Hello,

We sell toys through the big retail chains, who reopen our prices every year. For next season we need a radio-controlled six-legged robot insect with gripping mandibles and a dart launcher, plus its hand-held transmitter, for children of eight and over. We plan 150,000 sets a year. It is a middle-priced toy: it has to feel solid, but every part and minute of assembly comes up in those talks.

It must walk both ways, turn on the spot, and stand with the power off. A metre of hard floor in 20 seconds is enough. Nothing but the feet may come within 20 mm of the floor. The legs should look jointed at the knee. The mandibles must take a standing toy figure of 100 g, up to 80 mm across, and press a finger between their gripping faces with no more than 15 N. The launcher stays hidden until it is called up, then fires six soft darts of 2 g one by one, at least 3 m, each with under 0.4 J. Children will lean a hand on it: allow 40 N at the muzzle.

With the launcher stowed, stay within 400 mm long, 450 mm wide over the moving legs and 220 mm high. Robot and transmitter together must weigh under 2 kg.

The robot takes our rechargeable 7.2 V, 0.7 Ah pack, 51 x 15 mm and 84 to 87 mm long, and should play for half an hour. The transmitter takes a 9 V block. Radio is on the 49 MHz toy band, with 10 m of range. The set must pass the toy safety rules of Europe and the United States.

Our maker is a plastics moulder with a toy assembly line. His moulds can have two side slides at most. His people work with screwdrivers and simple fixtures, and can't measure or adjust anything on the line.

Regards,
Product management

## Design

## What the legs must carry

I plan on 1.7 kg for the set, of which the robot is about 1.5 kg. It walks on three legs at a time, two on one side and the middle one on the other, so a middle leg carries half the weight: 1.5 x 9.81 / 2 = 7.4 N. The foot stands 103 mm out from its hip, which makes 0.76 N m. A hand on the muzzle, a finger in the jaws and a blocked leg are the other cases.

## Main choices

| Task | Chosen | Alternative | Why it loses |
|---|---|---|---|
| Walking | one motor a side, three cranks each | a motor for each hip axis | twelve motors and reductions; a middle leg's lift motor alone needs 0.76 N m |
| Firing | air piston behind a revolving magazine | two flywheels | the wheels take two motors, besides the one that indexes and pushes the darts |
| Raising the launcher | worm, crank and link | spur gears at the pivot | a hand on the launcher drives them back |
| Closing the jaws | motor drives both ways | motor against a return spring | the spring takes from the grip all the time |

## One crank for each leg

Each hip swings on an upright post and lifts on a cross arm. Its inner end is a ball 27 mm behind the centre, and a crank carries that round a cone of 11° half angle. One rotation therefore lifts and swings the foot.

The throw is 27 x sin 11° = 5.15 mm. A step is 2 x 103 x sin 11° = 39 mm, and a turn gives two. At 320°/s that is 70 mm/s without slip.

Raising the body asks 7.4 x 103 / 27 x 0.00515 = 0.145 N m of a side, before friction; the drive gives 0.22 N m lasting. A cone of 15° would step 53 mm but ask 0.20 N m, which leaves only 0.02 N m for friction.

Crank gears of 40 teeth and idlers of 45, module 1, set the hips 85 mm apart. From the motor the reduction is 6.2 x 6.2 x 4 = 154. The middle crank stands half a turn from its neighbours. With all six feet down, any turn of the cranks lifts the body, so the robot rests there without power.

Left and right have no shaft in common. A cam on each middle crank works a switch, by which the controller keeps the sides half a turn apart. Driving them in opposite directions turns the robot.

Both middle legs down together, at a start, after a clutch has slipped or on a change from walking to turning, would tip the robot onto its jaws. So the controller must brake a side on all three feet before its middle leg comes down, and hold it there for as long as the other's is down. If both are due or already down, the left side must step alone first. As modelled, it only slows the side that leads.

The crank hubs, 23 mm across, run in collars of the gearbox cover beneath the hip tails. A slip clutch gives at 0.7 N m on the cranks. A strut between thigh and shin closes the knee's triangle, carries about 7 N, and gives the jointed look.

## Jaws that let go of a finger

The posts stand 52 mm apart, and two equal gear sectors make the jaws move together through 44°. Open, the pads leave 106 mm. The reduction is 6.2³ x 5.2 = 1239. Shut, the pads meet only at their tips, so a finger can be pinched only near there, at a lever of 59 mm. The drive's 0.56 N m, shared by two jaws, presses 4.7 N on each pad at that place. The clutch gives at 0.8 N m, or 1.04 N m if the gears had no friction: 7 to 9 N. The motor is then switched off, and the gearing holds.

## Six darts from one shaft

A sector of five teeth draws the piston back and releases it. On the same shaft an eccentric moves a pawl, which turns the magazine by 60° before the shot. Three posts in six notches set each chamber on the air port.

The spring has 0.42 N/mm and goes from 9.6 to 18.4 N over 21 mm. It stores 14 N x 0.021 m = 0.29 J, so no dart can exceed that. The sector needs 18.4 N x 6 mm = 0.11 N m, and the drive gives 0.12 N m lasting.

The launcher rises 26° in a second. The crank then stands in line with its link, and the worm holds it. The covers ride on two arms of the launcher and fall shut after it. A springy fork at each hinge lets a cover snap out under a rough hand.

## Materials and processes

At this volume moulds pay for nearly every piece.

| Pieces | Material | Process |
|---|---|---|
| Chassis, shells, deck, covers, leg halves, gear cases, launcher, transmitter case | ABS | injection moulded |
| Cranks, clutches, reduction gears, hip domes, piston, pawl | acetal | injection moulded |
| Idlers, jaw sectors, firing sector, jaw arms, struts | PA6 | injection moulded |
| Hip crosses | PA6-GF30 | injection moulded |
| Eye lenses | PC | injection moulded |
| Jaw pads, dart tips, mouth tubes | TPE | injection moulded |
| Dart bodies | foam | cut from extruded tube |
| Springs; whip aerial | spring steel | coiled; bent |

Walls are mostly 1.7 to 2.5 mm, with about 0.5 to 1° of draft. Where mould halves shut on each other at openings, the edges mostly lean 5° or more. The chassis is the hardest mould: it needs both permitted slides, for the holes in its front and rear.

Motors, steel pins, worm, switches, O-ring, screws and batteries are bought. One reduction gear serves seven places.

## Wires that can still be swapped

One board over the battery bay takes all the robot's plugs. Plugs of different pitch or pin count keep most unlike circuits apart. Left and right drive motor, lift and jaw motor, and power and step switches still fit each other's sockets, so the final test must catch a swap. The launcher's wires pass a notch in the bay floor and reach it some 25 mm ahead of its pivot. That floor keeps fingers and lost darts off the board.

## Building and opening it

Three legs are closed into each side pod on the bench. Setting pins in 2.5 mm holes through gears and case time the cranks, so nobody adjusts them. Board, gearboxes and pods go on the chassis, then jaws, head, launcher and deck. Three screws free the deck for repair. The battery doors have captive M3 screws in brass inserts.

## Check against the brief

| Target | Verdict |
|---|---|
| 400 x 450 x 220 mm | met: 348 long with the jaws at their furthest, 412 over raised feet, 192 at the top of a step |
| Under 2 kg | to be tested; estimate 1.7 kg |
| 20 mm of clearance | to be tested; 28 mm under the jaws with all feet down; while one side waits on its three feet, the other's middle foot reaches 103 x sin 11° - 80 x (1 - cos 11°) = 18 mm lower, which only lifts the body; but a side may run on past its halt, by how much has to be worked out, and legs forced round by hand can leave both middle ones down until the next start |
| A metre in 20 s | to be tested; 14 s without slip |
| Walk both ways, turn on the spot | to be tested |
| Jointed look | met: thigh and shin meet at a capped knee |
| Launcher hidden | missed in part: darts and muzzle lie under the covers, but 35 mm of the housing's tail shows behind them; the covers must reach back over it, and their lifting be worked out again |
| Stand unpowered | met: from six feet down, any turn of the cranks lifts the body |
| Jaws: 80 mm, 100 g | opening met: 106 mm; grip to be tested, as a figure taller than the eyes' underside is held only by the last 20 mm or so of the pads, and a clutch at half its present setting leaves 0.4 / 2 / 0.059 = 3.4 N on each |
| Finger under 15 N | missed in part; 7 to 9 N by the clutch's setting, but twice that if a hand stops one jaw alone; the jaws' clutch needs thinner arms, which give at half of 1.04 N m without friction: 0.52 / 0.059 = 9 N, still to be tested; it shares its pinion with the legs' clutches, and needs one of its own if such arms are too weak for them |
| Darts under 0.4 J | met: 0.29 J stored |
| Six darts of 2 g one by one, 3 m | to be tested; 1.1 cm³ of TPE and 3.3 cm³ of foam weigh under 2 g, so the tips must get heavier |
| 40 N on the muzzle | to be tested; the magazine's journal sees 40 x 40 / 55 = 29 MPa of the 40 or so that ABS bears, but the notch at its foot is still to be reckoned in |
| Half an hour | to be tested; 5.0 Wh / 8 W = 38 min |
| Radio 10 m, 49 MHz | to be tested; Europe has no common toy band there, so the buyer must say which bands he wants for it |
| Pack 84 to 87 mm long | to be tested; at 84 mm the foam behind it is hardly squeezed, and must be thicker, yet let 87 mm in |
| 9 V block | met: 26.5 x 17.5 mm in a bay of 27.0 x 17.8 mm |
| Two slides a mould | met: the chassis, the hardest, takes two |
| No adjusting on the line | to be tested; pins time the cranks, but the firing cam fits its sector two ways and needs a fixture |
| Safety rules | missed in part, as the darts are too short; the pack is drawn as NiCd, which Europe bars, so the buyer must be asked for NiMH; the rest to be tested |
| Cost | not costed; pieces and minutes of assembly must be priced |

Weak spots that stay open:

- The firing drive has under a tenth in hand and no clutch. If a child holds the magazine, only the motor's fuse protects pawl and gears, and the pawl may break first. It needs a slip clutch that gives before the pawl does, and its friction worked out.
- A dart is 13 x 44 mm, so the small-parts rules need an early ruling. It must grow to 66 mm, as the test cylinder, 31.7 mm wide and 57.1 mm deep, measures 65 mm from corner to corner; the room under the covers has to be worked out.
- The pads pass about 37 mm above the floor at their lowest, so flat toys escape them; the buyer must say if that matters.
- A single blocked leg can push 36 N at its foot in mid-stroke, and more near a dead centre, before the clutch slips. The legs' clutches must give at 0.35 N m, which halves this; whether they then still raise the robot, however the two sides stand to each other, has to be worked out, and gaps that take a finger have to be tested.
- There are 101 tapping screws, which is much labour; the costing must show which should give way to snaps.

The model that follows doesn't have the longer darts and covers, the weaker clutches or the other changes named here yet. They all hold up its release.

design.py (build123d, millimetres) builds the pieces and their assembly, and ends with product, the parts list, where each made piece names the folder of its shop programs. Its other words: bodies: what moves as one, the first standing still; joins: how the copies of a body hold; joints: a tree, each at 0 in the pose drawn; stops: copies that meet at the end of a range; loops: pins that close a linkage; couples: gears, screws, belts and cables; followers: pushed along until they touch; springs: their two ends; cables: drawn only; order: each copy with the way it comes from, and how far; show: about six seconds of the product at work; beside: lies by the product; pushed: stays until it is moved on; bends: pressed aside as the other moves; limbs: a latch, tab or flap that bends as part of its piece; yearly: how many are made in a year; spec: the ratings, loads, sizes and flows of such a product; drives: what moves each axis; tools: tool points with their payload; balances: it walks, flies, swims or balances. Part 1 of 4:

FILE: design.py
"""The robot looks along -y, its left is +x, and y = 0 lies at the middle hips. The right side is the left side turned half round."""
import math
from functools import cache

from build123d import *


# ---- Moulding and fastening
WALL, DRAFT = 2, 1
SHUT_OFF = 5  # the lean of edges at which the halves of a mould shut on each other
CORNER, ROOT = 1, 0.6  # inside radii: where two walls meet, and at the foot of a rib or boss
SCREW_D, SCREW_HEAD, SCREW_HEAD_H = 2.6, 4.9, 2.16  # pan-head tapping screws for plastics
PILOT, CLEAR, HEAD_ROOM, BOSS, TOWER = 2.1, 2.9, 5.4, 5.6, 8.6  # round such a screw
PIN, PIN_TIGHT, PIN_LOOSE = 2, 1.98, 2.12  # ISO 2338 gear pins, and their holes
PINION_BORE = 1.98  # on a motor's 2 mm shaft; its straight knurl, 2.1 across, bites into the bore and isn't drawn
AXLE, AXLE_TIGHT, AXLE_LOOSE = 3, 2.97, 3.2  # ISO 2338 idler pins, and their holes
WASHER = (3.2, 9, 0.8)  # ISO 7093 M3
DOOR_SCREW, DOOR_SCREW_L, INSERT_D, INSERT_L = 3, 8, 4, 4  # the doors are opened often: M3 in a brass insert
NECK_D, NECK_L, RETAINER, RETAINER_ROOM = 2.2, 3.2, (2.4, 6, 0.5), 1  # a washer behind the door lies on the screw's neck, and keeps it captive

# ---- Side pods
POD_X, POD_END, HIP_Z = 54, 127, 90
POD_WIDE, POD_HIGH, POD_DEEP = (46.5, 34.5), (59, 46.5), (35, 21.5)  # from POD_X and HIP_Z: at the middle, at the ends
POD_FULL = 2.3  # 2 would be an ellipse
STRIPE = (118, 123)  # the dark band between side shell and shoulder
SHOULDER_WALL = 2.5
HIP_PITCH = 85
HIPS = [(85, -HIP_PITCH), (90, 0), (85, HIP_PITCH)]
DOME_R, COLLAR_R, COLLAR_IN, COLLAR_FACE = 26, 32.5, 7, 13
SPIDER_D, SPIDER_POST, SPIDER_ARM, SPIDER_FREE, SPIDER_BAR = 5, 25.5, 10, 17, (9, 4)  # the cross inside a hip
POD_SCREWS = [(84, -42.5), (84, 42.5), (62, -108), (62, 108)]
KEEL_SCREWS = [(64, -42.5), (64, 42.5)]  # pod to chassis
SHELF_END, POD_LIPS = 113.5, (-56, -28, 28, 56)  # the lips lean the pod on its gearbox
SHOULDER_SEAT = 125
WINDOWS = [[(62, 120), (60.5, 104.5), (78, 102), (75.5, 118)],
           [(60, 94), (59.5, 78), (82, 76), (80.5, 89)],
           [(59, 67), (59, 51.5), (74, 47), (86, 39), (84, 58), (72, 63.5)],
           [(58.5, 40), (58.5, 21), (67, 14), (72, 4), (88.5, 4), (86, 15), (80, 26), (70, 35)]]
HUB_X, HUB_D = 62, 14  # the ring amid the half wheel

# ---- Deck, fairing and wing covers
DECK_CROWN, BROW_Y, BROW_CORNER, BROW_LIP, DECK_END = 9.5, -123, -129.5, 4.4, -23
DECK_SCREWS = [(0, -104, 147.6), (42.5, -47.5, 148), (-42.5, -47.5, 148)]  # the last is the height of the seat
FAIRING_FOOT = 147
FAIRING = [(-94, 4, 149.5), (-80, 18, 158), (-66, 31, 165.5), (-48, 41, 172.5), (-30, 47, 178), (-16, 49, 180.5)]  # y, half width, ridge
FAIRING_END, EDGE_SWEEP = -30, 7 / 45  # its rear edge at the ridge, and how that runs back toward the sides
FAIRING_RIM = [(0, -87.6), (5.7, -84), (15, -76), (22.8, -68), (28.8, -60), (34.6, -50), (39, -40), (42.5, -30), (44.6, -22)]  # ends in a land of 0.6 in place of a feather edge
FAIRING_SCREWS, FAIRING_SEAT = [(10, -45), (-10, -45)], 157.5
WING = [((1, -26.4, 178.2), (46, -19.4, 151.5)), ((1.5, 18, 183), (50, 10, 150.5)), ((2, 58, 181), (50, 47, 148.5)),
        ((2.5, 96, 178), (50, 85, 144.5)), ((4, 135, 175.5), (51, 125, 138.5))]  # ridge and foot, at the front edge and at each step
WING_WALL, WING_STEP, WING_BULGE, WING_FLANGE = 1.7, 2.2, 0.095, 53.6
WING_HINGE, WING_SLOPE, WING_OPEN = (21.8, -30, 163.7), 30, 27
WING_CREST = (2, -66.2, 71)  # centre and radius of the wing's arch over its tab, from the hinge
WING_TAB, WING_TAB_T, KNUCKLE_D, TRUNNION_D, TRUNNION_L, POINT_L, POINT_ANGLE, SPRING_FORK_T = 22, 2.4, 4.4, 3.4, 3.3, 2.3, 38, 1.6

# ---- Chassis, head and eyes
BELLY_Z, FACE_TOP, BODY_END, BODY_CORNER, BELLY_ROUND = 48, 108, 116, 44, 41
CHIN_Z, CHIN_IN = 62.6, 10.9  # the ledge under the chin, and how far it lies in from the rim
KEEL = (61.4, 63.4)  # the flanges that carry the side gearboxes
BAY_X, BAY_Y, BAY_ROOF = 25.6, (-47, 46), 65.3  # for a pack of six AA cells
PACK, CONTACTS, CONTACT_TOP = (51, 85.5, 15), [(-18, -49.8), (11, -49.8)], 67.3
PACK_Y, PACK_KEY, PACK_PAD = -1.7, (-25, 6, 1.4), (36, 7, 12)
FINGER_X, FINGER_Y, FINGER_ROOF = 33, (-10, 7), 59  # a notch on each side of the pack
FLOOR_Y, FLOOR_Z, FLOOR_T, BULKHEAD_TOP, FLOOR_SCREWS = (-40, 32), 110, 1.8, 149, [(29.6, -30), (-29.6, 30)]  # of the launcher's bay
EAR_Z, DRIVE_EARS, LIFT_EARS = 74, (30.2, 42), (29.6, (62, 92))
BOARD_Y, BOARD_X, BOARD_Z, BOARD_T = (-42, 38), 25, 74, 1.6
BOARD_SCREWS, BOARD_POSTS = [(21, -38), (-21, 26)], [(-21, -24), (21, 12)]  # no screw lies under a motor
SOCKETS = {"pack": (-2, -36.4, 2), "mandible motor": (-9.5, -38, 2), "right eye": (-20.5, -38, 3), "left eye": (7.5, -38, 3), "right motor": (16, -15.4, 2), "left motor": (-14, 4.3, 2),
           "lift switches": (-20.5, 11, 4), "launcher": (-19.5, 18, 5), "lift motor": (-13.5, 26, 2), "power switch": (-6, 26, 2),
           "left step": (4.6, -4.6, 2), "right step": (-20, 34, 2)}  # pin 1 and the count
PITCHES = {"pack": 3.96, "left motor": 2.5, "right motor": 2.5, "power switch": 1.5, "left step": 1.5, "right step": 1.5}  # JST VH (10 A), XH (3 A) and ZH (1 A); the others are JST PH (2 A)
SOCKET_PITCH, AERIAL_PAD, LAMP_PADS, TX_SOCKET = 2, (22.5, -28), [(-5.5, y) for y in (-2.5, 0, 2.5)], (-1, 53)
SWITCH_Y, SWITCH_Z, SWITCH_SCREWS = 72, 55.6, 9.5
HEAD_Y, HEAD_SIZE, HEAD_Z = -78, (47, 37, 35), 109
BROW_POSTS = [(24, -100), (-24, -100)]
HEAD_SCREWS, HEAD_SEAT = [(22, -68), (-22, -68)], 102
EYE_Z, EYE_R, EYE_DEEP, EYE_BACK, BAR_R = 102, 29, 26, 116.1, 11
EYE_SEAM, EYE_LUG = 5, (29, 17.5)
LENS_D, LENS_SEAT, EYE_SCREW_X, LAMP_SCREWS, LAMP_Z = 14, 12, 8, 12.5, 6
TUBE_TOP, TUBE_LOW, TUBE_D, TUBE_PEG = (14, -114, 78), (10, -103, 58), 5, 3.6

# ---- Legs, from the hip's centre: X outward, Y up
KNEE, FOOT, KNEE_R, KNEE_PLAY = (61, 30), (103, -80), 10.5, 2
KNEE_FACE, KNEE_HOLE, KNEE_SEAT = 6.6, 6, 1.4  # where the caps lie; the hole for their axle and the floor under their screw
THIGH = [(12, 15), (12, -17), (34.5, -9), (57, 22), (56, 40)]
THIGH_T, SHIN_T, LEG_WALL = 6, 5.2, 1.7  # half thicknesses, and the wall
THIGH_RIBS = [(32, 13), (40, 18.5), (47.5, 24)]
SHIN = [(9, -6), (25, -12.5), (60, -9), (112, -5.5), (118, -2), (118, 2.5), (112, 5.5), (60, 8.5), (9, 8.5)]  # along and across it
SHIN_NOTCHES = [19, 29, 39, 49, 68, 78]
STRUT = ((29.5, -6.5), (82.5, -31))
STRUT_D, STRUT_PIN, STRUT_PLAY, SLEEVE_D, SLEEVE_L, SOCKET_D = 4.2, 2.8, 1.55, 7.8, 15, 7.6
DOME_SCREWS, TENON_T, DOME_SEAT = [(15, 11.5), (15, -11.5)], 4, 6.2
TAIL_L, TAIL_BALL, CONE = 27, 8, 11  # the hip's inner end, and the half angle of the cone that it runs round
STRIDE = 60  # how far the cranks stand past the bottom of their stroke

# ---- Gear trains
FINE, PINION_Z, WHEEL_Z, FACE, LAYER, SHIFT = 0.5, 10, 62, 2.5, 3.2, 0.3  # module, teeth, face width, step from stage to stage
STAGE = FINE * (PINION_Z + WHEEL_Z) / 2
COARSE, CRANK_Z, IDLER_Z, SECTOR_Z, COARSE_FACE = 1, 40, 45, 52, 6
PINION_AT, REDUCER_AT, CLUTCH_AT, OUTPUT_AT, LID_AT = 2.2, 3, 6.2, 11, 18  # along the shafts, from the motor's face
MOTOR_280 = dict(d=24.2, flats=18.3, body=30.8, cap=6, tabs=3.5, boss=8, boss_h=2, shaft=10)
MOTOR_130 = dict(d=20.1, flats=15.1, body=25, cap=5, tabs=3, boss=6.1, boss_h=1.6, shaft=9)
CLUTCH_LAND, CLUTCH_NOTCH, CLUTCH_RIM, CLUTCH_NOSE = 11.6, 12.45, 11.2, 75  # radii, and the angle from an arm's root to its nose
CLUTCH_GATE, CLUTCH_WEB = 5.6, 0.8  # the scar of a clutch pinion's gate runs in a groove of its wheel, and the web under that
CLUTCH_ARM, LIFT_CLUTCH_ARM, CLUTCH_FLOOR, CLUTCH_FACE = 1.9, 1.4, 1.3, 2.1  # arms so thick give at 0.2 and at 0.09 N m
PIN_FLOOR, PIN_ROOF, PIN_SUNK, PIN_BOSS = 0.95, 19.05, 4, 3.9  # the pins are shut in between two blind holes; the last: a boss beside a wheel
GEARBOX_X, GEARBOX_END, GEARBOX_R, CRANK_HUB, CRANK_STUB = 34, 109, 26.5, 23, 6
GEARBOX_SCREWS = [(-64, -20), (64, -20), (-64, 20), (64, 20)]
TAIL_SUNK, SETTING_R, SETTING_D = 3.2, 14.5, 2.5  # a tail's ball in its crank; the holes for the pins that time the cranks
STEP_CAM_D, STEP_CAM_THROW, STEP_SWITCH, STEP_SWITCH_Z, STEP_WAY = 17, 1, (-9, -13), 6.6, (-22, -13)  # shut for half of each turn, from one level stance to the next
CAP_SCREWS, CAP_FOOT = 14.6, 8

# ---- Mandibles
POST, POST_D, POST_STEP, POST_SQUARE, JAW_SHUT = (26, -91), 9, 72, 6, 44
ARM_Z, JAW_ROOT, JAW_TILT = (39, 48), (66, -98, 47), 7
JAW = [(-9, 7), (-10, -10), (-5, -26), (-3.5, -46), (-3.5, -67), (4, -68), (13, -48), (20, -26), (22, -8), (7, 8)]  # from JAW_ROOT
JAW_T, JAW_TIP_T, JAW_SCREW, JAW_SEAT, JAW_TENON, JAW_TENON_T = 9, 5, (10, -9), 2.4, -3, 2.3
PAD_PEGS, TENON_TAPER = [(-2.2, -27), (-2.3, -50)], 0.35  # the taper is a little more than the jaw's tilt, and leaves draft
JAW_NOTCHES = [-24, -32, -40, -48, -56]
JAW_GEARS_Z, JAW_LID_Z, JAW_PIN_L, JAW_LID_SCREWS = 94, 97.4, 26, [(28, -53), (-28, -53), (28.5, -101), (-28.5, -101)]
JAW_WEB, JAW_WEB_TOP = 1.8, 76  # three webs brace the clutch's post against its tooth force
SECTOR_MID, SECTOR_HALF, SECTOR_LOW = 174, 56, JAW_GEARS_Z - OUTPUT_AT - COARSE_FACE

# ---- Launcher and lift, as lowered: X is y, Y is z, Z is x
PIVOT, PIVOT_D, RAISED = (134, 128), 8, 26
PIVOT_PROUD = 3  # a trunnion stays in its cheek when a push from the side bends the other cheek away
GUN_Y, BORE_CIRCLE, DARTS = 138, 17, 6
GUN_FRONT, GUN_LOW, GUN_TOP, GUN_HALF = 61.4, 114, 168.5, 23
BULB_X, BULB_L, BULB_Y, BULB_FLAT = 126, 44.5, 132, 0.62  # the last: the share of its length over which its sides run straight
GUN_SCREWS = [(93, 123), (154, 146)]
BREECH, CYLINDER_D, CYLINDER_DRAFT, CYLINDER_END, SPRING_SEAT = (63, 65), 17.55, 0.5, 92.1, 123
RING, RING_ROOT = (14, 2), 13.5  # the piston's O-ring floats: it only brushes the bore, and the air presses it on
PISTON_END, RACK_START, RACK_TEETH, FIRING_Z, STROKE = 99, 96.8, 5, 12, 21
PISTON_SPRING = dict(wire=0.8, outer=8, active_coils=26, free_length=79)
SECTOR_AT, SECTOR_WHEEL = (99, 141.5), 11.3
CAM_THROW, CAM_D, CLAW_PIN, CLAW_TIP, CLAW_Z = 4, 13.6, (126, 150.5), (60.8, 133.6), (-13.9, -11.4)
HORN, HORN_D, HORN_T = (20, 160.8, 28), 5, 2.6
DRUM_BACK, DRUM_L, DRUM_R, DRUM_FLOOR, DRUM_PEG, SPINDLE_D, SPINDLE_L = 61, 40, 25.5, 5, 7, 5.4, 31
JOURNAL_D, JOURNAL_L, DRUM_HUB_D = 8, 15, 11.6  # the spindle's thick foot bears a hand that presses on the raised magazine
BREECH_RIBS, BREECH_RIB_T, BREECH_RIB_DEEP, BREECH_RIB_ENDS = (-3.6, 3.6), 1.5, 5, (-19.5, 8)  # behind the breech plate, under the spindle's foot
DRUM_HUB, DRUM_FLOAT = 18, 5  # it gives way forward, should the pawl meet the end of a peg
CROWN_R, CROWN_WIDE, CROWN_DEEP, CROWN_SLOPE, DETENT_D = 8.5, 3, 2.4, 30, 3  # six notches in its back ride on three posts, and draw it to the nearest chamber
DRUM_SPRING = dict(wire=0.5, outer=7.2, active_coils=6, free_length=23)
DART_D, DART_BORE, DART_L, TIP_D = 12.4, 5.4, 34, 13
LIFT_LUG, LIFT_CRANK, LIFT_HALF, LINK_Z, LINK_PIN = (88, 108.5), (90, 82), 25.5, (7.5, 10.5), 5
LIFT_WHEEL_Z, LIFT_WHEEL_BORE, LIFT_SHAFT, LINK_SLOT = 1.55, 4.05, 3.65, (81.5, 94.5)
LIFT_MOTOR_X, WORM_D, WORM_L, LIFT_OVERRUN = 59.5, 6, 16, 3  # the last: degrees from a dead centre to its stop
LIFT_SCREWS = [(55, 68.2), (103.8, 105)]
LEAF_L, LEAF_SLANT, LEAF_REACH = 13, 35, 3.9  # leaf switches: to where they are pressed, their lean, and how near the crank pin comes
LEAF_PEGS, LEAF_PEG_D, LEAF_T, LEAF_TAGS = (0.6, -3.4), 1.5, 3.2, -6.6

# ---- Transmitter: X to its right, Y up, Z toward the thumbs
TX_PLACE, TX_TURN = (182.5, -233), -38
TX_CASE = [(0, 19), (14, 20.5), (23, 24), (23.5, 43), (51.5, 47), (53.5, 60), (51, 75), (45, 87), (24, 88), (24, 100), (14, 102.5), (0, 103)]
TX_FRONT, TX_PANEL, TX_WING, TX_BACK = 12, 15, -14, -25.6
TX_GRIP = [(25, 5), (29, 0), (44, 0), (52, 20), (57, 46), (57.2, 62), (53.5, 81), (44, 99), (25, 100)]
TX_SLOTS = [[(30, 29), (47, 33), (48, 37), (30, 34)], [(30, 18), (45, 20.5), (46, 24.5), (30, 23)], [(31, 8), (41, 9), (42, 13), (31, 13)]]
TX_TRIGGER_WAY = [(28, 87.4), (39.6, 87.4), (39.6, 90.6), (44.6, 90.6), (41.8, 96.6), (28, 97.2)]
TX_SCREWS, TX_GRIP_SCREWS = [(14.5, 92), (-14.5, 92), (27, 55), (-27, 55)], [(44, 56), (40, 77)]
TX_BAY, TX_BAY_Y = 13.4, (29, 83.7)  # 9 V block 6LR61
STICK, STICK_TRAVEL, TRIGGER, PUSH, MODE_Y, GUARD_Y, GUARD_Z = (39, 61), 5, (34, 79), 1.5, 74, 90, 18
GUARD_OPEN, GUARD_L = 184, 24
CATCH_W, CATCH_T, CATCH_DEEP, CATCH_TIP, CATCH_BARB, CATCH_GIVES = 5, 1, 6.5, 7.15, 0.45, 7  # the guard's catch lets go at about 4 N
TRIGGER_Y, STEM_END, STEM_Z, TRIGGER_NOTCH = 90, 72, (-11.5, -3.6), 2.5  # a trigger's underside, the stem on which it slides
WHIP_D, WHIP_BEND, WHIP_R, WHIP_ANGLE, WHIP_END, WHIP_TIP_L, WHIP_COLLAR = 1, 131, 118, 68, 8, 11, 5
WHIP_EYE, WHIP_KNEE, WHIP_HOOK, WHIP_BARB = 2.1, 2.5, 1.5, 2.5  # radii of the eye under a case screw, the bend round a post and the hook in the tip, and the wire past eye and hook
WHIP_FOOT = TX_SCREWS[0][1] - WHIP_EYE


# ---- Outlines and features
def polar(r, angle, centre=(0, 0)):
    return centre[0] + r * math.cos(math.radians(angle)), centre[1] + r * math.sin(math.radians(angle))


def bearing(a, b):
    return math.degrees(math.atan2(b[1] - a[1], b[0] - a[0]))


def swung(point, angle, centre=(0, 0)):
    return polar(math.dist(point, centre), bearing(centre, point) + angle, centre)


def polygon(points, r=0):
    face = Face(Wire.make_polygon(points))
    return face.fillet_2d(r, face.vertices()) if r else face


def rect(x0, x1, y0, y1, r=0):
    return polygon([(x0, y0), (x1, y0), (x1, y1), (x0, y1)], r)


def disc(at, d):
    return Face(Wire.make_circle(d / 2, Plane((*at, 0))))


def path(points):
    """A closed line through points; a point in a list of its own is the middle of an arc."""
    edges, start, via = [], points[0], None
    for point in [*points[1:], points[0]]:
        if isinstance(point, list):
            via = point[0]
            continue
        edges.append(Edge.make_three_point_arc(start, via, point) if via else Edge.make_line(start, point))
        start, via = point, None
    return Wire(edges)


def slot(a, b, d):
    way = bearing(a, b)
    return Face(path([polar(d / 2, way - 90, a), polar(d / 2, way - 90, b), [polar(d / 2, way, b)], polar(d / 2, way + 90, b), polar(d / 2, way + 90, a), [polar(d / 2, way + 180, a)]]))


def bow(centre, r, a, b, d):
    """A slot that runs round a centre, from angle a to angle b."""
    out, back = ([polar(r + s * d / 2, turn, centre) for turn in (a, (a + b) / 2, b)] for s in (1, -1))
    return Face(path([out[0], [out[1]], out[2], [polar(d / 2, b + 90, polar(r, b, centre))], back[2], [back[1]], back[0], [polar(d / 2, a - 90, polar(r, a, centre))]]))


def inset(points, by):
    """The corners of a polygon that runs anticlockwise, moved in."""
    out = []
    for before, corner, after in zip([points[-1], *points], points, [*points[1:], points[0]]):
        first, turn = bearing(before, corner), (bearing(corner, after) - bearing(before, corner) + 180) % 360 - 180
        out.append(polar(by / math.cos(math.radians(turn / 2)), first + turn / 2 + 90, corner))
    return out


def shrunk(face, by):
    return Face(face.outer_wire().offset_2d(-by)) if by else face


def prism(outline, z0, z1, draft=DRAFT):
    """An outline raised from z0 to z1; it narrows by the draft on its way."""
    face = Pos(0, 0, z0) * (outline if outline.normal_at().Z * (z1 - z0) > 0 else -outline)
    return Solid.extrude_taper(face, (0, 0, z1 - z0), draft) if draft else Solid.extrude(face, (0, 0, z1 - z0))


def edges_at(shape, z):
    """The edges that lie flat at a height."""
    return shape.edges().filter_by(lambda edge: all(abs((edge @ t).Z - z) < 0.001 for t in (0, 0.5, 1)))


def corners(shape, inside=True):
    """The sharp edges at which two faces meet in a hollow; or those that stand out."""
    first, found = {}, ShapeList()
    for face in shape.faces():
        for edge in face.edges().filter_by(lambda edge: edge.length > 0.01):
            normal = face.normal_at(edge @ 0.5)
            if normal.cross(first.setdefault(edge, normal)).dot(edge % 0.5) * (-1 if inside else 1) > 0.1:
                found.append(edge)
    return found


def tray(outline, mouth, floor, r=CORNER, draft=0.6):
    """A drafted body, rounded along its floor and up its corners."""
    body = prism(outline, mouth, floor, draft)
    return body.fillet(r, corners(body, inside=False) - edges_at(body, mouth))


def block(x0, x1, y0, y1, z0, z1):
    return prism(rect(x0, x1, y0, y1), z0, z1, 0)


def stack(points, *levels):
    """A faceted body through a polygon at each (height, inset)."""
    return Solid.make_loft([Wire.make_polygon([(*p, z) for p in inset(points, by)]) for z, by in levels], ruled=True)


def pegs(points, d, root, tip, draft=DRAFT):
    """Round bosses, or the pins that form holes: d across at the tip."""
    planes = [Plane((p[0], p[1], root), z_dir=(0, 0, tip - root)) for p in points]
    high = abs(tip - root)
    return [Solid.make_cone(d / 2 + high * math.tan(math.radians(draft)), d / 2, high, p) if draft else Solid.make_cylinder(d / 2, high, p) for p in planes]


def rod(a, b, d):
    return Solid.make_cylinder(d / 2, (Vector(b) - Vector(a)).length, Plane(a, z_dir=Vector(b) - Vector(a)))


def turned(profile, axis=Axis.Z):
    """A body of revolution: (radius, height) about Z, or (length, radius) about X."""
    face = Face(path(profile))
    return Solid.revolve(Rot(90, 0, 0) * face if axis == Axis.Z else face, 360, axis)


def cut(*tools):
    add([solid for tool in tools for solid in (tool if isinstance(tool, list) else [tool])], mode=Mode.SUBTRACT)


def keep(tool):
    add(tool, mode=Mode.INTERSECT)


def drill(points, d, z0, z1):
    cut(pegs(points, d, z0, z1, 0))


def pilots(points, mouth, end):
    """Holes for tapping screws: of their size at half their depth."""
    return pegs(points, PILOT - abs(end - mouth) * math.tan(math.radians(0.6)), mouth, end, 0.6)


def pin_holes(points, d, mouth, end, land=5.5):
    """Deep holes for pins: drafted from the mouth, and true over the last land."""
    knee = end + math.copysign(land, mouth - end)
    return pegs(points, d, mouth, knee, 0.7) + pegs(points, d, knee, end, 0)


def lead_ins(points, d, mouth, deep):
    """Chamfers at the mouths of holes; deep has the sign of the way in."""
    past = math.copysign(0.1, deep)
    return pegs(points, d - 0.2, mouth - past, mouth + deep + past, 45)


def switch_seat(place, turn, wall, face):
    """The boss on which a leaf switch lies, with the two pegs that set it."""
    ends = [polar(x, turn, place) for x in LEAF_PEGS]
    return [prism(slot(*ends, 3.6), wall, face, 0.6), *pegs(ends, LEAF_PEG_D, face, face + math.copysign(LEAF_T - 0.3, face - wall), 0)]


def counterbore(points, mouth, seat, floor=WALL):
    """Room for a screw's head from mouth to seat, and for its shank through the floor."""
    cut(pegs(points, HEAD_ROOM, mouth, seat, 0.6), pegs(points, CLEAR, mouth, seat + math.copysign(floor + 0.5, seat - mouth), 0))


def both(points):
    return [*points, *[(-p[0], *p[1:]) for p in points]]


ORIGIN = [(0, 0)]


# ---- Side pods
def along_pod(sizes, y):
    return sizes[0] + (sizes[1] - sizes[0]) * (y / POD_END) ** 2


def pod_height(x, y):
    return HIP_Z + along_pod(POD_HIGH, y) * (1 - (max(x - POD_X, 0) / along_pod(POD_WIDE, y)) ** POD_FULL) ** (1 / POD_FULL)


@cache
def flank(wall, side):
    """A pod's skin above (1) or below (-1) the hips, moved in by wall; it runs a little past all edges."""
    sections = []
    for y in (-POD_END - 4, 0, POD_END + 4):
        wide, high = along_pod(POD_WIDE, y) - wall, along_pod(POD_HIGH if side > 0 else POD_DEEP, y) - wall
        curve = [(math.cos(t) ** (2 / POD_FULL), math.sin(t) ** (2 / POD_FULL)) for t in map(math.radians, (8, 20, 35, 50, 65, 80))]
        points = [Vector(POD_X + wide * u, y, HIP_Z + side * high * v) for u, v in [(1.006, -0.07), *curve, (-0.14, 1.003)]]
        skin = Edge.make_spline(points, parameters=[0, 1, 1.85, 2.8, 3.8, 4.8, 5.85, 7.3])
        corner = Vector(points[-1].X, y, points[0].Z)
        sections.append(Wire([skin, Edge.make_line(points[-1], corner), Edge.make_line(corner, points[0])]))
    return Solid.make_loft(sections)


def collars(wall, side):
    """The bulges round the three hips, each ending in a ring face."""
    r, face = COLLAR_R - wall, COLLAR_FACE - 1.2 * wall
    lip = math.sqrt(r ** 2 - (face + COLLAR_IN) ** 2)
    bulge = turned([(-COLLAR_IN - r, 0), (face + 1.5, 0), (face, lip), [(-COLLAR_IN, r)]], Axis.X)
    return [Pos(x, y, HIP_Z) * Rot(-90 * side, 0, 0) * bulge for x, y in HIPS]


def dome_seats(side):
    ball = turned([(0, 0), (DOME_R + 0.5, 0), [polar(DOME_R + 0.5, 45)], polar(DOME_R + 0.5, 70)], Axis.X)
    return [Pos(x, y, HIP_Z) * Rot(-90 * side, 0, 0) * ball for x, y in HIPS]


def pod_plan(z0, z1, inner=POD_X + 0.4):
    return prism(rect(inner, 120, -POD_END, POD_END), z0, z1, 0.6)


def eye_rooms():
    """Where the pods' end walls give way to the eyes and the tail."""
    return [rod((POD_X, s * (POD_END - 5), EYE_Z), (POD_X, s * (POD_END + 5), EYE_Z), 2 * EYE_R - 0.8) for s in (1, -1)]


def pod_room(z0, z1):
    return prism(rect(40, 120, WALL - POD_END, POD_END - WALL), z0, z1, 0.6)


def make_lower_side_shell():
    with BuildPart() as shell:
        add([flank(0, -1), *collars(0, -1)])
        keep(pod_plan(HIP_Z, 40, POD_X))
        with BuildPart(mode=Mode.SUBTRACT):
            add([flank(WALL, -1), *collars(WALL, -1)])
            keep(pod_room(HIP_Z + 1, 40))
            cut(pegs(HIPS, SPIDER_D + 3.4, 50, HIP_Z - SPIDER_FREE), pegs(POD_SCREWS, TOWER, 50, HIP_Z, 0.6), pegs(KEEL_SCREWS, TOWER, 50, KEEL[0]))
        cut(dome_seats(-1), eye_rooms())
        cut(pegs(HIPS, SPIDER_D + 0.2, HIP_Z, HIP_Z - SPIDER_POST - 0.15, 0.5), pegs(HIPS, 3.4, HIP_Z, 60.5, 0))  # lower bearings of the hips
        cut(lead_ins(HIPS, SPIDER_D + 0.35, HIP_Z - SPIDER_FREE, -0.7))
        counterbore(POD_SCREWS, 50, HIP_Z - WALL)
        counterbore(KEEL_SCREWS, 50, KEEL[0] - WALL)
    return shell.part


def eye_way(end):
    """The room between the edges of the upper shell's end walls, which lean and just clear the eyes and the tail."""
    edge = [(POD_X + EYE_R - 1.1 + (EYE_Z - z) * math.tan(math.radians(SHUT_OFF)), z) for z in (HIP_Z - 1, STRIPE[0])]
    return Plane.XZ * prism(polygon([(40, HIP_Z - 1), *edge, (40, STRIPE[0])]), -end, end, 0)


def make_upper_side_shell():
    shelf = STRIPE[0] - WALL
    over_shelf = block(POD_X + 0.7, 120, -SHELF_END, SHELF_END, shelf, 160)
    with BuildPart() as shell:
        add([flank(0, 1), *collars(0, 1)])
        keep(pod_plan(HIP_Z, STRIPE[0]))
        with BuildPart(mode=Mode.SUBTRACT) as room:
            add(flank(WALL, 1) - over_shelf)
            fillet(edges_at(room.part, shelf).sort_by(Axis.X)[-1], CORNER)
            add([collar - over_shelf for collar in collars(WALL, 1)])
            cut([prism(rect(70, 120, s * (POD_END - WALL), s * 140), STRIPE[0], HIP_Z - 1, 0.6) - eye_way(150) for s in (1, -1)])  # end walls: the legs' load leans them on eyes and tail
            cut(pegs(HIPS, SPIDER_D + 3.4, STRIPE[0], HIP_Z + SPIDER_FREE), pegs(POD_SCREWS, BOSS, STRIPE[0], HIP_Z))
        cut(dome_seats(1))
        add(pegs(HIPS, BOSS, shelf + 1, SHOULDER_SEAT - WALL))
        add([prism(rect(POD_X, POD_X + 9, y - 1, y + 1), STRIPE[0], shelf - 6, 0.6) for y in POD_LIPS])
        cut(pegs(HIPS, SPIDER_D + 0.2, HIP_Z, HIP_Z + SPIDER_POST + 0.15, 0.5), lead_ins(HIPS, SPIDER_D + 0.35, HIP_Z + SPIDER_FREE, 0.7))  # upper bearings of the hips
        cut(pilots(HIPS, SHOULDER_SEAT - WALL, shelf - 1), pilots(POD_SCREWS, HIP_Z, HIP_Z + 9), pegs(POD_SCREWS, 2.8, STRIPE[0] + 1, HIP_Z + 11))
    return shell.part


def make_window_backing():
    lugs, top = [(DECK_SCREWS[1][0], s * DECK_SCREWS[1][1]) for s in (1, -1)], DECK_SCREWS[1][2] - WALL
    under = SHOULDER_WALL + 0.3
    with BuildPart() as backing:
        add(flank(-0.3, 1))  # the skirt shows as the dark stripe
        keep(pod_plan(*STRIPE, POD_X - 1))
        add(flank(under, 1) & prism(rect(POD_X - 1, 120, -POD_END + 5, POD_END - 5), STRIPE[0] + 1, 160, 0.6))
        with BuildPart(mode=Mode.SUBTRACT) as room:
            add(flank(1.7, 1) & block(40, 120, -140, 140, 110, STRIPE[1] - 1.8))
            add(flank(under + 1.6, 1))
            cut(stack([(40, -SHELF_END), (POD_X + 2.4, -SHELF_END), (POD_X + 2.4, SHELF_END), (40, SHELF_END)], (108, 0), (160, -0.6)))  # inner wall
            fillet(room.edges().filter_by(lambda edge: POD_X < (edge @ 0.5).X < POD_X + 4 and edge.length > SHELF_END).sort_by(Axis.Z)[-1], CORNER)  # between it and the roof
        cut(prism(rect(40, POD_X + 0.9, -140, 140), STRIPE[0] - 1, 160, 0.6))
        add([prism(rect(x, POD_X + 2, y - 1.4, y + 1.4), top - 8, top - 2.4) for x, y in lugs] + pegs(lugs, BOSS, top - 8, top))  # carry the deck
        cut(pilots(lugs, top - 9, top + 1))
        cut(pegs(HIPS, TOWER + 0.2, 150, STRIPE[1] - 2.5, 0.6))
    return backing.part


def window(points):
    """A window's cutter: its walls flare toward the outside."""
    x, y = (sum(p[k] for p in points) / len(points) for k in (0, 1))
    fall_x, fall_y = (pod_height(x + 9, y) - pod_height(x - 9, y)) / 18, (pod_height(x, y + 5) - pod_height(x, y - 5)) / 10
    rims = [polygon([(u, v, pod_height(x, y) + lift + fall_x * (u - x) + fall_y * (v - y)) for u, v in inset(points, by)], 1.2).outer_wire() for lift, by in ((-8, 2.8), (3, -1.6))]
    return Solid.make_loft(rims, ruled=True)


def make_shoulder_shell():
    with BuildPart() as shell:
        add(flank(0, 1))
        add(pegs([(HUB_X, 0)], HUB_D, 140, 155, 3)[0].cut(*pegs([(HUB_X, 0)], HUB_D - 3.4, 156, 139, 3)) & flank(-1, 1))
        keep(pod_plan(STRIPE[1], 160))
        with BuildPart(mode=Mode.SUBTRACT):
            add(flank(SHOULDER_WALL, 1) & pod_room(STRIPE[1] - 1, 160))
            cut(pegs(HIPS, TOWER - 0.6, 145, SHOULDER_SEAT - WALL))
        cut([window(w) for w in WINDOWS], [window([(x, -y) for x, y in w[::-1]]) for w in WINDOWS], eye_rooms())
        counterbore(HIPS, 145, SHOULDER_SEAT)
    return shell.part


# ---- Deck, fairing and wing covers
@cache
def deck_skin(wall):
    sections = []
    for y in (-140, -75, -10):
        top, half = pod_height(POD_X, y) + DECK_CROWN - wall, POD_X + 6
        edge = top - DECK_CROWN * (half / POD_X) ** 2
        sections.append(path([(-half, y, 110), (half, y, 110), (half, y, edge), [(0, y, top)], (-half, y, edge)]))
    return Solid.make_loft(sections)


def deck_plan(back=0, wider=0):
    half, notch, corner = POD_X + 0.2 + wider, BROW_Y + back, BROW_CORNER + back
    return Face(path([(0, notch), [(half / 2, corner + 1.2)], (half, corner), (half, DECK_END + wider), (46, DECK_END + wider), (0, FAIRING_END + 4 + wider),
                      (-46, DECK_END + wider), (-half, DECK_END + wider), (-half, corner), [(-half / 2, corner + 1.2)]]))


def wing_frame():
    """The left wing's hinge: X along it, Z the way that its mould opens."""
    slope = math.radians(WING_SLOPE)
    return Plane(WING_HINGE, x_dir=(math.cos(slope), EDGE_SWEEP * math.cos(slope), -math.sin(slope)), z_dir=(math.sin(slope), 0, math.cos(slope)))


def cradles():
    """Two forks for each wing, open upward. The inner one is a spring: under a rough hand the wing's point snaps out of it, and can be pushed back in."""
    frame, r, end = wing_frame(), TRUNNION_D / 2 + 0.12, WING_TAB / 2
    upright = Plane(frame.origin, x_dir=(frame.x_dir.X, frame.x_dir.Y, 0), z_dir=(0, 0, 1))
    slope, a, b = math.degrees(math.asin(-frame.x_dir.Z)), *[frame.from_local_coords((x, 0, 0)) for x in (0, end + 8)]
    way_in = Solid.extrude(Face(Wire.make_polygon([a - upright.y_dir * r, b - upright.y_dir * r, b + upright.y_dir * r, a + upright.y_dir * r])), (0, 0, 20))
    x, z = swung((end, 0), -slope)
    outer = (upright * prism(rect(x - 1.6, x + 3, -5, 4.8), z - 8, z + 0.8)).cut(rod(a, b, 2 * r - 0.02), way_in, frame * block(0, end + 0.08, -9, 9, -KNUCKLE_D / 2 - 0.3, 9))
    (face, _), (x, z) = swung((-end - 0.05, -KNUCKLE_D / 2), -slope), swung((-end - KNUCKLE_D / 2 / math.tan(math.radians(POINT_ANGLE)) - 0.1, 0), -slope)
    ledge, foot = (polar(s, -slope - POINT_ANGLE, (x, z)) for s in (1.7, 8))
    groove = prism(polygon([(x - 2, 0.5), (x - 2, -0.5), (x + 0.5, -0.5), (x + 3, -3), (x + 3, 3), (x + 0.5, 0.5)]), z - 9, z + 9, 0)
    groove &= Plane.XZ * prism(polygon([(x - 2, ledge[1]), ledge, foot, (x + 3, z + 5), (x - 2, z + 5)]), -4, 4, 0)
    inner = upright * prism(rect(face - SPRING_FORK_T, face + 0.15, -7, 4), z - 15, z + 0.4, 0.5).cut(groove)
    forks = [fork.cut(deck_skin(1)) & fairing_skin(WALL + 0.2) for fork in (outer, inner)]
    return [*forks, *[fork.mirror(Plane.YZ) for fork in forks]]


def make_deck():
    with BuildPart() as deck:
        add(deck_skin(0))
        keep(prism(deck_plan(), 125, 165, 0.6))
        with BuildPart(mode=Mode.SUBTRACT):
            add(deck_skin(WALL) & prism(deck_plan(1.8, 4), 120, 165))
            add(deck_skin(BROW_LIP))
            cut([pegs([(x, y)], TOWER, 160, seat - WALL)[0] for x, y, seat in DECK_SCREWS], pegs(FAIRING_SCREWS, BOSS, 160, FAIRING_SEAT - 4))
        add(pegs(FAIRING_SCREWS, BOSS, FAIRING_SEAT - 2, FAIRING_SEAT) + cradles())
        drill(FAIRING_SCREWS, CLEAR, 150, 160)
        for x, y, seat in DECK_SCREWS:
            counterbore([(x, y)], 156, seat)
    return deck.part


def arch(ridge, foot, bulge):
    """The middle of an arc from a ridge down to a foot."""
    chord = Vector(foot) - Vector(ridge)
    side = Vector(chord.X, chord.Y, 0)
    return tuple((Vector(ridge) + Vector(foot)) / 2 + (side.normalized() * -chord.Z + Vector(0, 0, side.length)) * bulge)


@cache
def fairing_skin(wall):
    sections = []
    for y, half, ridge in FAIRING:
        top, foot = (0, y + 2 * wall * (y < -85), ridge - 1.1 * wall * (y > -85)), (half - 1.1 * wall * (y > -85), y + 2 * wall * (y < -85), FAIRING_FOOT - wall / 4)
        x, y, z = arch(top, foot, WING_BULGE)
        sections.append(path([foot, [(x, y, z)], top, [(-x, y, z)], (-foot[0], y, foot[2])]))
    return Solid.make_loft(sections)


def make_fairing():
    rim = Edge.make_spline([Vector(point) for point in FAIRING_RIM])
    with BuildPart() as fairing:
        add(fairing_skin(0))
        keep(prism(polygon([(0, FAIRING_END), (-60, FAIRING_END + 60 * EDGE_SWEEP), (-60, -100), (60, -100), (60, FAIRING_END + 60 * EDGE_SWEEP)], 2), 145, 190, 0.6))
        keep(prism(Face(Wire([rim, rim.mirror(Plane.YZ), Edge.make_line(*both(FAIRING_RIM[-1:]))])), 145, 190, 0))
        with BuildPart(mode=Mode.SUBTRACT):
            add(fairing_skin(WALL))
            cut(pegs(FAIRING_SCREWS, BOSS, 180, FAIRING_SEAT))
        cut(deck_skin(-0.05))
        cut(pilots(FAIRING_SCREWS, FAIRING_SEAT, FAIRING_SEAT + 9.5))
    return fairing.part


def wing_section(k, share, under, over):
    """A wing's section at a share of segment k; its underside and its top stand so much above their lowest."""
    ridge, foot = (Vector(a) + (Vector(b) - Vector(a)) * share for a, b in zip(WING[k], WING[k + 1]))
    out, up = Vector(foot.X - ridge.X, foot.Y - ridge.Y, 0) / (foot.X - ridge.X), Vector(0, 0, 1)
    rim, low, high = foot + out * (WING_FLANGE - foot.X), under - WING_STEP - WING_WALL + 0.5, over - WING_STEP + 0.5
    low_ridge, low_foot, top_ridge, top_foot = ridge + up * low, foot + out * low, ridge + up * high, foot + out * (high - 0.6) + up * 1.6
    points = [top_ridge, [arch(top_ridge, top_foot, WING_BULGE)], top_foot, rim + up * 1.6, rim, low_foot, [arch(low_ridge, low_foot, WING_BULGE)], low_ridge]
    return wing_frame().to_local_coords(path(points))


def make_wing(hand):
    """Four stepped segments, and a broad tab whose knuckle ends in a trunnion and a point."""
    with BuildPart() as wing:
        stations = [(0, 0, 1, 1)]
        for k in range(len(WING) - 2):
            stations += [(k, 0.93, WING_STEP, WING_STEP), (k, 0.95, 0, WING_STEP), (k, 1, 0, WING_STEP), (k + 1, 0.02, 0, 0)]
        add(Solid.make_loft([wing_section(*station) for station in [*stations, (len(WING) - 2, 1, WING_STEP, WING_STEP)]], ruled=True))
        end, r, stub, low = WING_TAB / 2, KNUCKLE_D / 2, TRUNNION_D / 2, 0.1 - KNUCKLE_D / 2
        tab = [(0, low), (8, low), (9.6, 0), (9.8, 4), (11.5, 7), (7.2, 7), (7, low + WING_TAB_T + 0.8), (6.2, low + WING_TAB_T), (0, low + WING_TAB_T)]
        plan, under_skin = rect(0.1 - end, end - 0.1, -5, 15), rod((WING_CREST[0], 0, WING_CREST[1]), (WING_CREST[0], 20, WING_CREST[1] + 2.4), 2 * WING_CREST[2])
        add(Plane.YZ * prism(polygon(tab), -WING_TAB, WING_TAB, 0) & prism(plan, 0, 8, 0.5).fuse(prism(plan, 0, -3, 0.5)) & under_skin)
        point = (-end - POINT_L, r - POINT_L * math.tan(math.radians(POINT_ANGLE)))
        add(turned([(point[0] - 0.05, 0), (end + TRUNNION_L, 0), (end + TRUNNION_L - 0.05, stub - 0.6), (end + TRUNNION_L - 0.65, stub), (end, stub), (end - 0.02, r), (-end, r), point], Axis.X))
        if hand < 0:
            mirror(about=Plane.YZ, mode=Mode.REPLACE)
    return wing.part


# ---- Chassis, head and eyes
@cache
def tub(wall):
    shape = prism(rect(-POD_X + wall, POD_X - wall, -BODY_END + wall, BODY_END - wall, BODY_CORNER - wall), FACE_TOP + (wall > 0), BELLY_Z + wall)
    return shape.fillet(BELLY_ROUND - wall, shape.faces().sort_by(Axis.Z)[0].edges())


def side_notches(more=0):
    """Where the chassis' walls give way to the side gearboxes."""
    x = GEARBOX_X - 0.4 - more
    return [stack([(s * x, -130 * s), (s * 90, -130 * s), (s * 90, 130 * s), (s * x, 130 * s)], (KEEL[1] - more, 0), (120, -1)) for s in (1, -1)]


def face_edges():
    """Behind eyes and tail the edges of both end walls lean in, so that the mould shuts on a slope there."""
    x, knee, top = GEARBOX_X - 0.4, 78, FACE_TOP + 1
    wedge = polygon([(x, knee), (x + 2, knee), (x + 2, top), (x - (top - knee) * math.tan(math.radians(SHUT_OFF)), top)])
    left = [Plane.XZ * prism(wedge, s * (BODY_END - 10), s * BODY_END, 0) for s in (1, -1)]
    return left + [edge.mirror(Plane.YZ) for edge in left]


def face_holes():
    """Holes along y, as (x, z, diameter): for the mouth tubes, and for the screws of the eye housing."""
    return both([(TUBE_TOP[0], TUBE_TOP[2], TUBE_PEG), (TUBE_LOW[0], TUBE_LOW[2], TUBE_PEG)]), both([(EYE_SCREW_X, EYE_Z, CLEAR)])


def bay(half, span, mouth, roof, r=CORNER):
    return tray(rect(-half - 0.3, half + 0.3, span[0] + 2.3, span[1] + 0.3), mouth, roof, r)


def door_plan(half, span, play=0):
    half, y0, y1 = half + 1.6 - play, span[0] - 1.2 + play, span[1] + 1.6 - play
    return polygon([(-half, y0), (half, y0), (half, y1), (5 - play, y1), (5 - play, y1 + 7), (play - 5, y1 + 7), (play - 5, y1), (-half, y1)], 1.5)


def door_screw(span):
    return [(0, span[1] + 4.4)]


def insert_boss(span, outside):
    """Stands on a pad that roofs the recess for the door's ear."""
    return [prism(rect(-7, 7, span[1] + 1, span[1] + 10.6), outside, outside + 2 * WALL - 0.4), *pegs(door_screw(span), 2 * INSERT_D, outside, outside + DOOR_SCREW_L + 2.8)]


def insert_hole(span, mouth):
    seat = pegs(door_screw(span), INSERT_D - 0.08, mouth - 1, mouth + DOOR_SCREW_L - 1, 0)  # the knurl, which stands 0.15 further into the plastic, is left out
    return seat + pegs(door_screw(span), RETAINER[1] + 0.3, mouth - 1, mouth + RETAINER_ROOM, 0)


def make_door(half, span):
    """Lies on z = 0 with its outside down: a tongue at one end, a screw at the other."""
    with BuildPart() as door:
        add(prism(door_plan(half, span, 0.2), 0, WALL, 0))
        add(Plane.YZ * prism(polygon([(span[0] - 1, 1), (span[0] + 2, 1), (span[0], 3.8), (span[0] - 4, 3.8), (span[0] - 4, 2.15), (span[0] - 1, 2.15)]), -5, 5, 0))
        drill(door_screw(span), DOOR_SCREW + 0.3, -1, 3)
    return door.part


def jaw_train():
    """Centres of the mandibles' clutch, reduction gear and motor; the motor's first wheel runs on the clutch's pin."""
    clutch = polar(COARSE * (SECTOR_Z + PINION_Z) / 2, 120, POST)
    return clutch, polar(STAGE, 180, clutch), polar(STAGE, 255, clutch)

def make_chassis():
    clutch, reducer, _ = jaw_train()
    ears = both([(DRIVE_EARS[0], s * DRIVE_EARS[1]) for s in (1, -1)] + [(LIFT_EARS[0], y) for y in LIFT_EARS[1]])
    sector_z, reducer_z, lid, switch = SECTOR_LOW - 0.3, JAW_GEARS_Z - REDUCER_AT - 2 * LAYER - 0.3, JAW_LID_Z - WALL, both([(SWITCH_SCREWS, SWITCH_Y)])
    stops = [both([polar(back, SECTOR_MID + SECTOR_HALF + 90, polar(14, SECTOR_MID + SECTOR_HALF, POST))]) for back in (1.5, 16)]  # the jaws open against two ribs
    key, floor, chin = (PACK_KEY[0] - PACK_KEY[1] / 2, PACK_KEY[0] + PACK_KEY[1] / 2), FLOOR_Z - FLOOR_T, (POD_X - CHIN_IN, BODY_END - CHIN_IN)
    with BuildPart() as chassis:
        add([tub(0), prism(rect(-57.5, 57.5, -62, 62), *KEEL, 0)])
        add([prism(rect(math.copysign(33, x), math.copysign(POD_X - 1, x), y + v - 0.9, y + v + 0.9), KEEL[0] + 1, KEEL[0] - 5) for x, y in both(KEEL_SCREWS) for v in (-7, 7)])  # two ribs for each tab
        fillet(corners(chassis.part).filter_by(lambda edge: edge.bounding_box().max.Z < KEEL[0] + 0.01), ROOT)
        add(prism(rect(-BAY_X - 3.4, BAY_X + 3.4, BAY_Y[0] - 3, BAY_Y[1] + 3.4, 4), 56, BELLY_Z))  # plinth round the door
        with BuildPart(mode=Mode.SUBTRACT) as room:
            add(tub(WALL))
            cut(prism(rect(-BAY_X - 2.5, BAY_X + 2.5, BAY_Y[0] - 2.5, BAY_Y[1] + 2.5, 4), 46, BAY_ROOF + WALL))
            cut(prism(rect(-FINGER_X - WALL, FINGER_X + WALL, FINGER_Y[0] - WALL, FINGER_Y[1] + WALL, 6), 46, FINGER_ROOF + WALL), prism(rect(20, BAY_X + 3.8, key[0] - 2.4, key[1] + 2.4, 1), 46, BELLY_Z + 14.5))
            fillet(corners(room.part, inside=False) - edges_at(room.part, FACE_TOP + 1), CORNER)
            cut(pegs(FLOOR_SCREWS, BOSS, 46, floor, 0.6))
            cut(pegs(ears, BOSS, 46, EAR_Z, 0.6), pegs(BOARD_SCREWS, BOSS, BAY_ROOF, BOARD_Z), pegs(BOARD_POSTS, 3, BAY_ROOF, BOARD_Z), insert_boss(BAY_Y, BELLY_Z), pegs(switch, 5, 46, SWITCH_Z), pegs(CONTACTS, 4.8, 46, CONTACT_TOP))
            cut(pegs(both([POST]), POST_D + 3.6, 46, sector_z), pegs(JAW_LID_SCREWS, BOSS, 46, lid, 0.6), [prism(slot(*ends, 3.5), 46, sector_z + 4, 0.6) for ends in zip(*stops)])
            cut(pegs([clutch], 5, 46, sector_z, 0.6), pegs([reducer], PIN_BOSS - 0.1, 46, reducer_z, 0.6))
            cut([prism(slot(clutch, post, JAW_WEB), 46, JAW_WEB_TOP, 0.6) for post in (POST, JAW_LID_SCREWS[0], reducer)])
            fillet(room.edges(Select.NEW), ROOT)
        cut(side_notches(), face_edges(), block(-POD_X, POD_X, -BODY_END, -66, CHIN_Z - 2, CHIN_Z) - prism(rect(-chin[0], chin[0], -chin[1], 0, BODY_CORNER - CHIN_IN), CHIN_Z - 3, CHIN_Z, 0))
        for x, y in both(KEEL_SCREWS):  # the tabs that carry the pods
            s = math.copysign(1, x)
            add(prism(polygon([(s * 55, y - 15), (x + s * 4.5, y - 4), (x + s * 4.5, y + 4), (s * 55, y + 15)], 1.5), *KEEL, 0))
        add(pegs(both(KEEL_SCREWS), BOSS, KEEL[1], KEEL[1] + 6))
        cut(bay(BAY_X, BAY_Y, BELLY_Z - 1, BAY_ROOF), prism(door_plan(BAY_X, BAY_Y), BELLY_Z - 1, BELLY_Z + WALL, 0))
        cut(prism(rect(-6, 6, BAY_Y[0] - 5, BAY_Y[0] + 0.4), 72, BELLY_Z + WALL))  # takes the door's tongue, which swings in through the pocket behind
        cut(prism(rect(-5.8, 5.8, BAY_Y[0] - 1, BAY_Y[0] + 4), BELLY_Z + 1, BELLY_Z + 5.6, SHUT_OFF))
        cut(prism(rect(-FINGER_X, FINGER_X, *FINGER_Y, 4), BELLY_Z - 1, FINGER_ROOF), prism(rect(20, BAY_X + PACK_KEY[2] + 0.4, key[0] - 0.6, key[1] + 0.6), BELLY_Z - 1, BELLY_Z + 12.6, 0.6))
        cut(pilots(FLOOR_SCREWS, floor, floor - 18), pegs(FLOOR_SCREWS, 2.8, 46, floor - 22, 0.6))
        cut([prism(rect(x - 3.9, x + 3.9, BAY_Y[0] - 0.3, BAY_Y[0] + 4), BELLY_Z - 1, BAY_ROOF, 0.6) for x, y in CONTACTS])
        cut([prism(rect(x - 3.5, x + 3.5, BAY_Y[0] + 0.3, BAY_Y[0] + 4), 72, BAY_ROOF - 1) for x, y in CONTACTS], pegs(CONTACTS, 1.65, CONTACT_TOP + 1, 55, 0.6))
        cut(block(-4.5, 4.5, SWITCH_Y - 2, SWITCH_Y + 2, 46, 52))
        cut(pilots(ears, EAR_Z, EAR_Z - 9), pegs(ears, 2.6, 46, EAR_Z - 10.6, 0.6), pegs(JAW_LID_SCREWS, 2.5, 46, lid - 15.6, 0.6), pilots(BOARD_SCREWS, BOARD_Z, BAY_ROOF - 1), pilots(JAW_LID_SCREWS, lid, lid - 14),
            pilots(both(KEEL_SCREWS), 60, 72), insert_hole(BAY_Y, BELLY_Z + WALL), pegs(switch, 1.75, 57, 49, 0),
            pin_holes([clutch, reducer], PIN_TIGHT, 90, JAW_LID_Z - JAW_PIN_L - 1.1, 6), pegs(both([POST]), POST_D + 0.25, 45, POST_STEP + 0.2, 0.5), pegs(both([POST]), POST_D - 0.75, POST_STEP, sector_z + 1, 0.5))
        cut(lead_ins([clutch], PIN + 0.1, sector_z, -0.3), lead_ins([reducer], PIN + 0.1, reducer_z, -0.3))
        mouth, screws = face_holes()
        cut([rod((x, -125, z), (x, TUBE_LOW[1] + 9 if z < 70 else -110, z), d) for x, z, d in mouth + screws], [rod((x, 125, z), (x, 110, z), d) for x, z, d in screws])
    return chassis.part


def make_bay_floor():
    """With its bulkhead it keeps fingers and dropped darts off the board and the wires."""
    half, (front, back), low = GEARBOX_X - 0.4, FLOOR_Y, FLOOR_Z - FLOOR_T
    gusset = polygon([(front + 1, FLOOR_Z), (front + 14, FLOOR_Z), (front + 14, FLOOR_Z + 1.5), (front + 3.5, FLOOR_Z + 22), (front + 1, FLOOR_Z + 22)])
    with BuildPart() as floor:
        add([prism(rect(-half, half, front, back), low, FLOOR_Z, 0), prism(rect(-half, half, front, front + 2.1), FLOOR_Z, BULKHEAD_TOP, 0.5)])
        add([Plane.YZ * prism(gusset, x - 2, x + 2, 0) & prism(rect(x - 0.8, x + 0.8, front, 0), FLOOR_Z, BULKHEAD_TOP, 0.5) for x in (-16, 16)])
        fillet(corners(floor.part), 0.8)
        add([prism(rect(s * half, s * (LIFT_HALF + 0.5), back - 4, back + 2.4, 1), low, FLOOR_Z, 0) for s in (1, -1)])  # beside the lift
        ear, pin = CAP_EARS[0][0], REDUCER[0]
        for side in SIDES:  # round a motor cap's ear and a pin's boss
            cut(side * prism(polygon([(half - 12.4, ear - 4), (40, ear - 4), (40, pin + 3.2), (half - 4.6, pin + 3.2), (half - 4.6, ear + 4), (half - 12.4, ear + 4)], 1), low - 1, FLOOR_Z + 1, 0))
        cut(prism(rect(-19, -10, back - 4, back + 4, 1.5), low - 1, FLOOR_Z + 1, 0))  # for the launcher's wires
        drill(FLOOR_SCREWS, CLEAR, low - 1, FLOOR_Z + 1)
    return floor.part


@cache
def forehead(wall):
    ball = Solid.make_sphere(1, Plane.YZ.rotated((-90, 0, 0)))
    wide, long, high = (size - wall for size in HEAD_SIZE)
    return Pos(0, HEAD_Y, HEAD_Z - 2) * ball.transform_geometry(Matrix([[wide, 0, 0, 0], [0, long, 0, 0], [0, 0, high + 2, 0], [0, 0, 0, 1]]))


def head_notches():
    x = GEARBOX_X - 0.6
    return [stack([(s * x, -130), (s * 60, -130), (s * 60, -30), (s * x, -30)][::s], (100, -0.3), (STRIPE[0], 0)) for s in (1, -1)] + \
           [stack([(s * x, -66), (s * 60, -66), (s * 60, -30), (s * x, -30)][::s], (100, -0.3), (150, 0.6)) for s in (1, -1)]


def make_head_shell():
    x, y, seat = DECK_SCREWS[0]
    with BuildPart() as head:
        add(forehead(0))
        keep(block(-60, 60, -130, -30, HEAD_Z, 150))
        cut(forehead(WALL), head_notches())
        holder = pegs([jaw_train()[2]], 3.6, 145, JAW_LID_Z + MOTOR_130["body"] + MOTOR_130["tabs"] / 2 + 0.05)  # keeps the motor down
        add([peg & forehead(WALL / 2) for peg in pegs(HEAD_SCREWS, TOWER - 0.3, 145, HEAD_SEAT) + holder])
        add([post - forehead(WALL / 2) for post in pegs([(x, y)], BOSS, 120, seat - WALL) + pegs(BROW_POSTS, 3.2, 115, 146.4)])
        cut(pilots([(x, y)], seat - WALL, seat - 14))
        counterbore(HEAD_SCREWS, 145, HEAD_SEAT + WALL)
    return head.part


def eye_pod(wall):
    r, deep = EYE_R - wall, EYE_DEEP - wall
    if wall > 1:
        return turned([(0, -1), (r, -1), [(r - 2, 11)], (r - 7.3, deep - 1), (r - 8.6, deep - 1), (9.8, LENS_SEAT), (0, LENS_SEAT)])
    return turned([(0, -wall), (r, -wall), [(r - 2.15, 12)], (r - 8.6, deep - 0.8), [(r - 10.2, deep)], (r - 11.8 + 2 * wall, deep - 0.9), (8.6 + wall, LENS_SEAT + WALL - wall), (0, LENS_SEAT + WALL - wall)])


def eye_bar(wall):
    sections = []
    for x, flare in ((-37.5, 11.5), (-30, 6), (-22.5, 1.7), (-15, 0.2), (-7.5, 0), (0, 0), (7.5, 0), (15, 0.2), (22.5, 1.7), (30, 6), (37.5, 11.5)):
        half, deep, low = BAR_R + flare - wall, BAR_R + flare * 0.6 - wall, -1 - wall
        sections.append(path([(x, -half - 0.3, low), (x, half + 0.3, low), (x, half, 2), [(x, 0, deep)], (x, -half, 2)]))
    return Solid.make_loft(sections)


def make_eye_housing():
    """Two dished pods joined by a bar; Z looks forward."""
    eyes, screws = both([(POD_X, 0)]), both([(EYE_SCREW_X, 0)])
    lamps = [(x, y + s * LAMP_SCREWS) for x, y in eyes for s in (1, -1)]
    edge = [(-34, -20.8), [(-24, -14.1)], (-15, -BAR_R - 0.6), (15, -BAR_R - 0.6), [(24, -14.1)], (34, -20.8)]
    waist = Face(path([*edge, *[[swung(p[0], 180)] if isinstance(p, list) else swung(p, 180) for p in edge]]))
    with BuildPart() as housing:
        add([Pos(*eye) * Rot(0, 0, 90) * eye_pod(0) for eye in eyes] + [eye_bar(0) & block(-60, 60, -40, 40, 0, 40)])
        add([prism(waist, 0, EYE_SEAM), *pegs(eyes, 2 * EYE_R + 0.1, 0, EYE_SEAM), *pegs(both([EYE_LUG]), 6, 0, WALL)])  # the band behind the seam, and two lugs
        with BuildPart(mode=Mode.SUBTRACT):
            add([Pos(*eye) * Rot(0, 0, 90) * eye_pod(WALL) for eye in eyes] + [eye_bar(WALL)])
            cut(pegs(screws, BOSS, 12, -0.2), pegs(lamps, BOSS, 22, LAMP_Z))
        dimples = [Pos(*polar(EYE_R + 15.9, angle, (s * POD_X, 0)), 23.9) * Solid.make_sphere(22) for s in (1, -1) for angle in (90, 90 - 90 * s, 270)]
        cut(dimples)
        cut(pilots(screws, -1, 8), pilots(lamps, LAMP_Z, LAMP_Z + 7.2), pegs(eyes, LENS_D, 5, 20, 0))
    return housing.part


def make_eye_lens():
    r = LENS_D / 2
    with BuildPart() as lens:
        add(turned([(0, 1.6), (4, 1.2), (5, -1.2), (r + 1.5, -1.2), (r + 1.5, 0), (r - 0.08, 0), (r - 0.08, 2.6), (r - 1, 3.2), (r - 2, 2.6), polar(4, 32, (0, 0.7)), [polar(4, 60, (0, 0.7))], (0, 4.7)]))
    return lens.part


def make_tail_nozzle():
    r = LENS_D / 2
    with BuildPart() as nozzle:
        add(turned([(0, 17), (1.2, 17), (r - 1.8, 1), (r - 1.7, -1.2), (r + 1.5, -1.2), (r + 1.5, 0), (r - 0.08, 0), (r - 0.08, 2.4), (2.4, 19), (0, 19.5)]))
    return nozzle.part
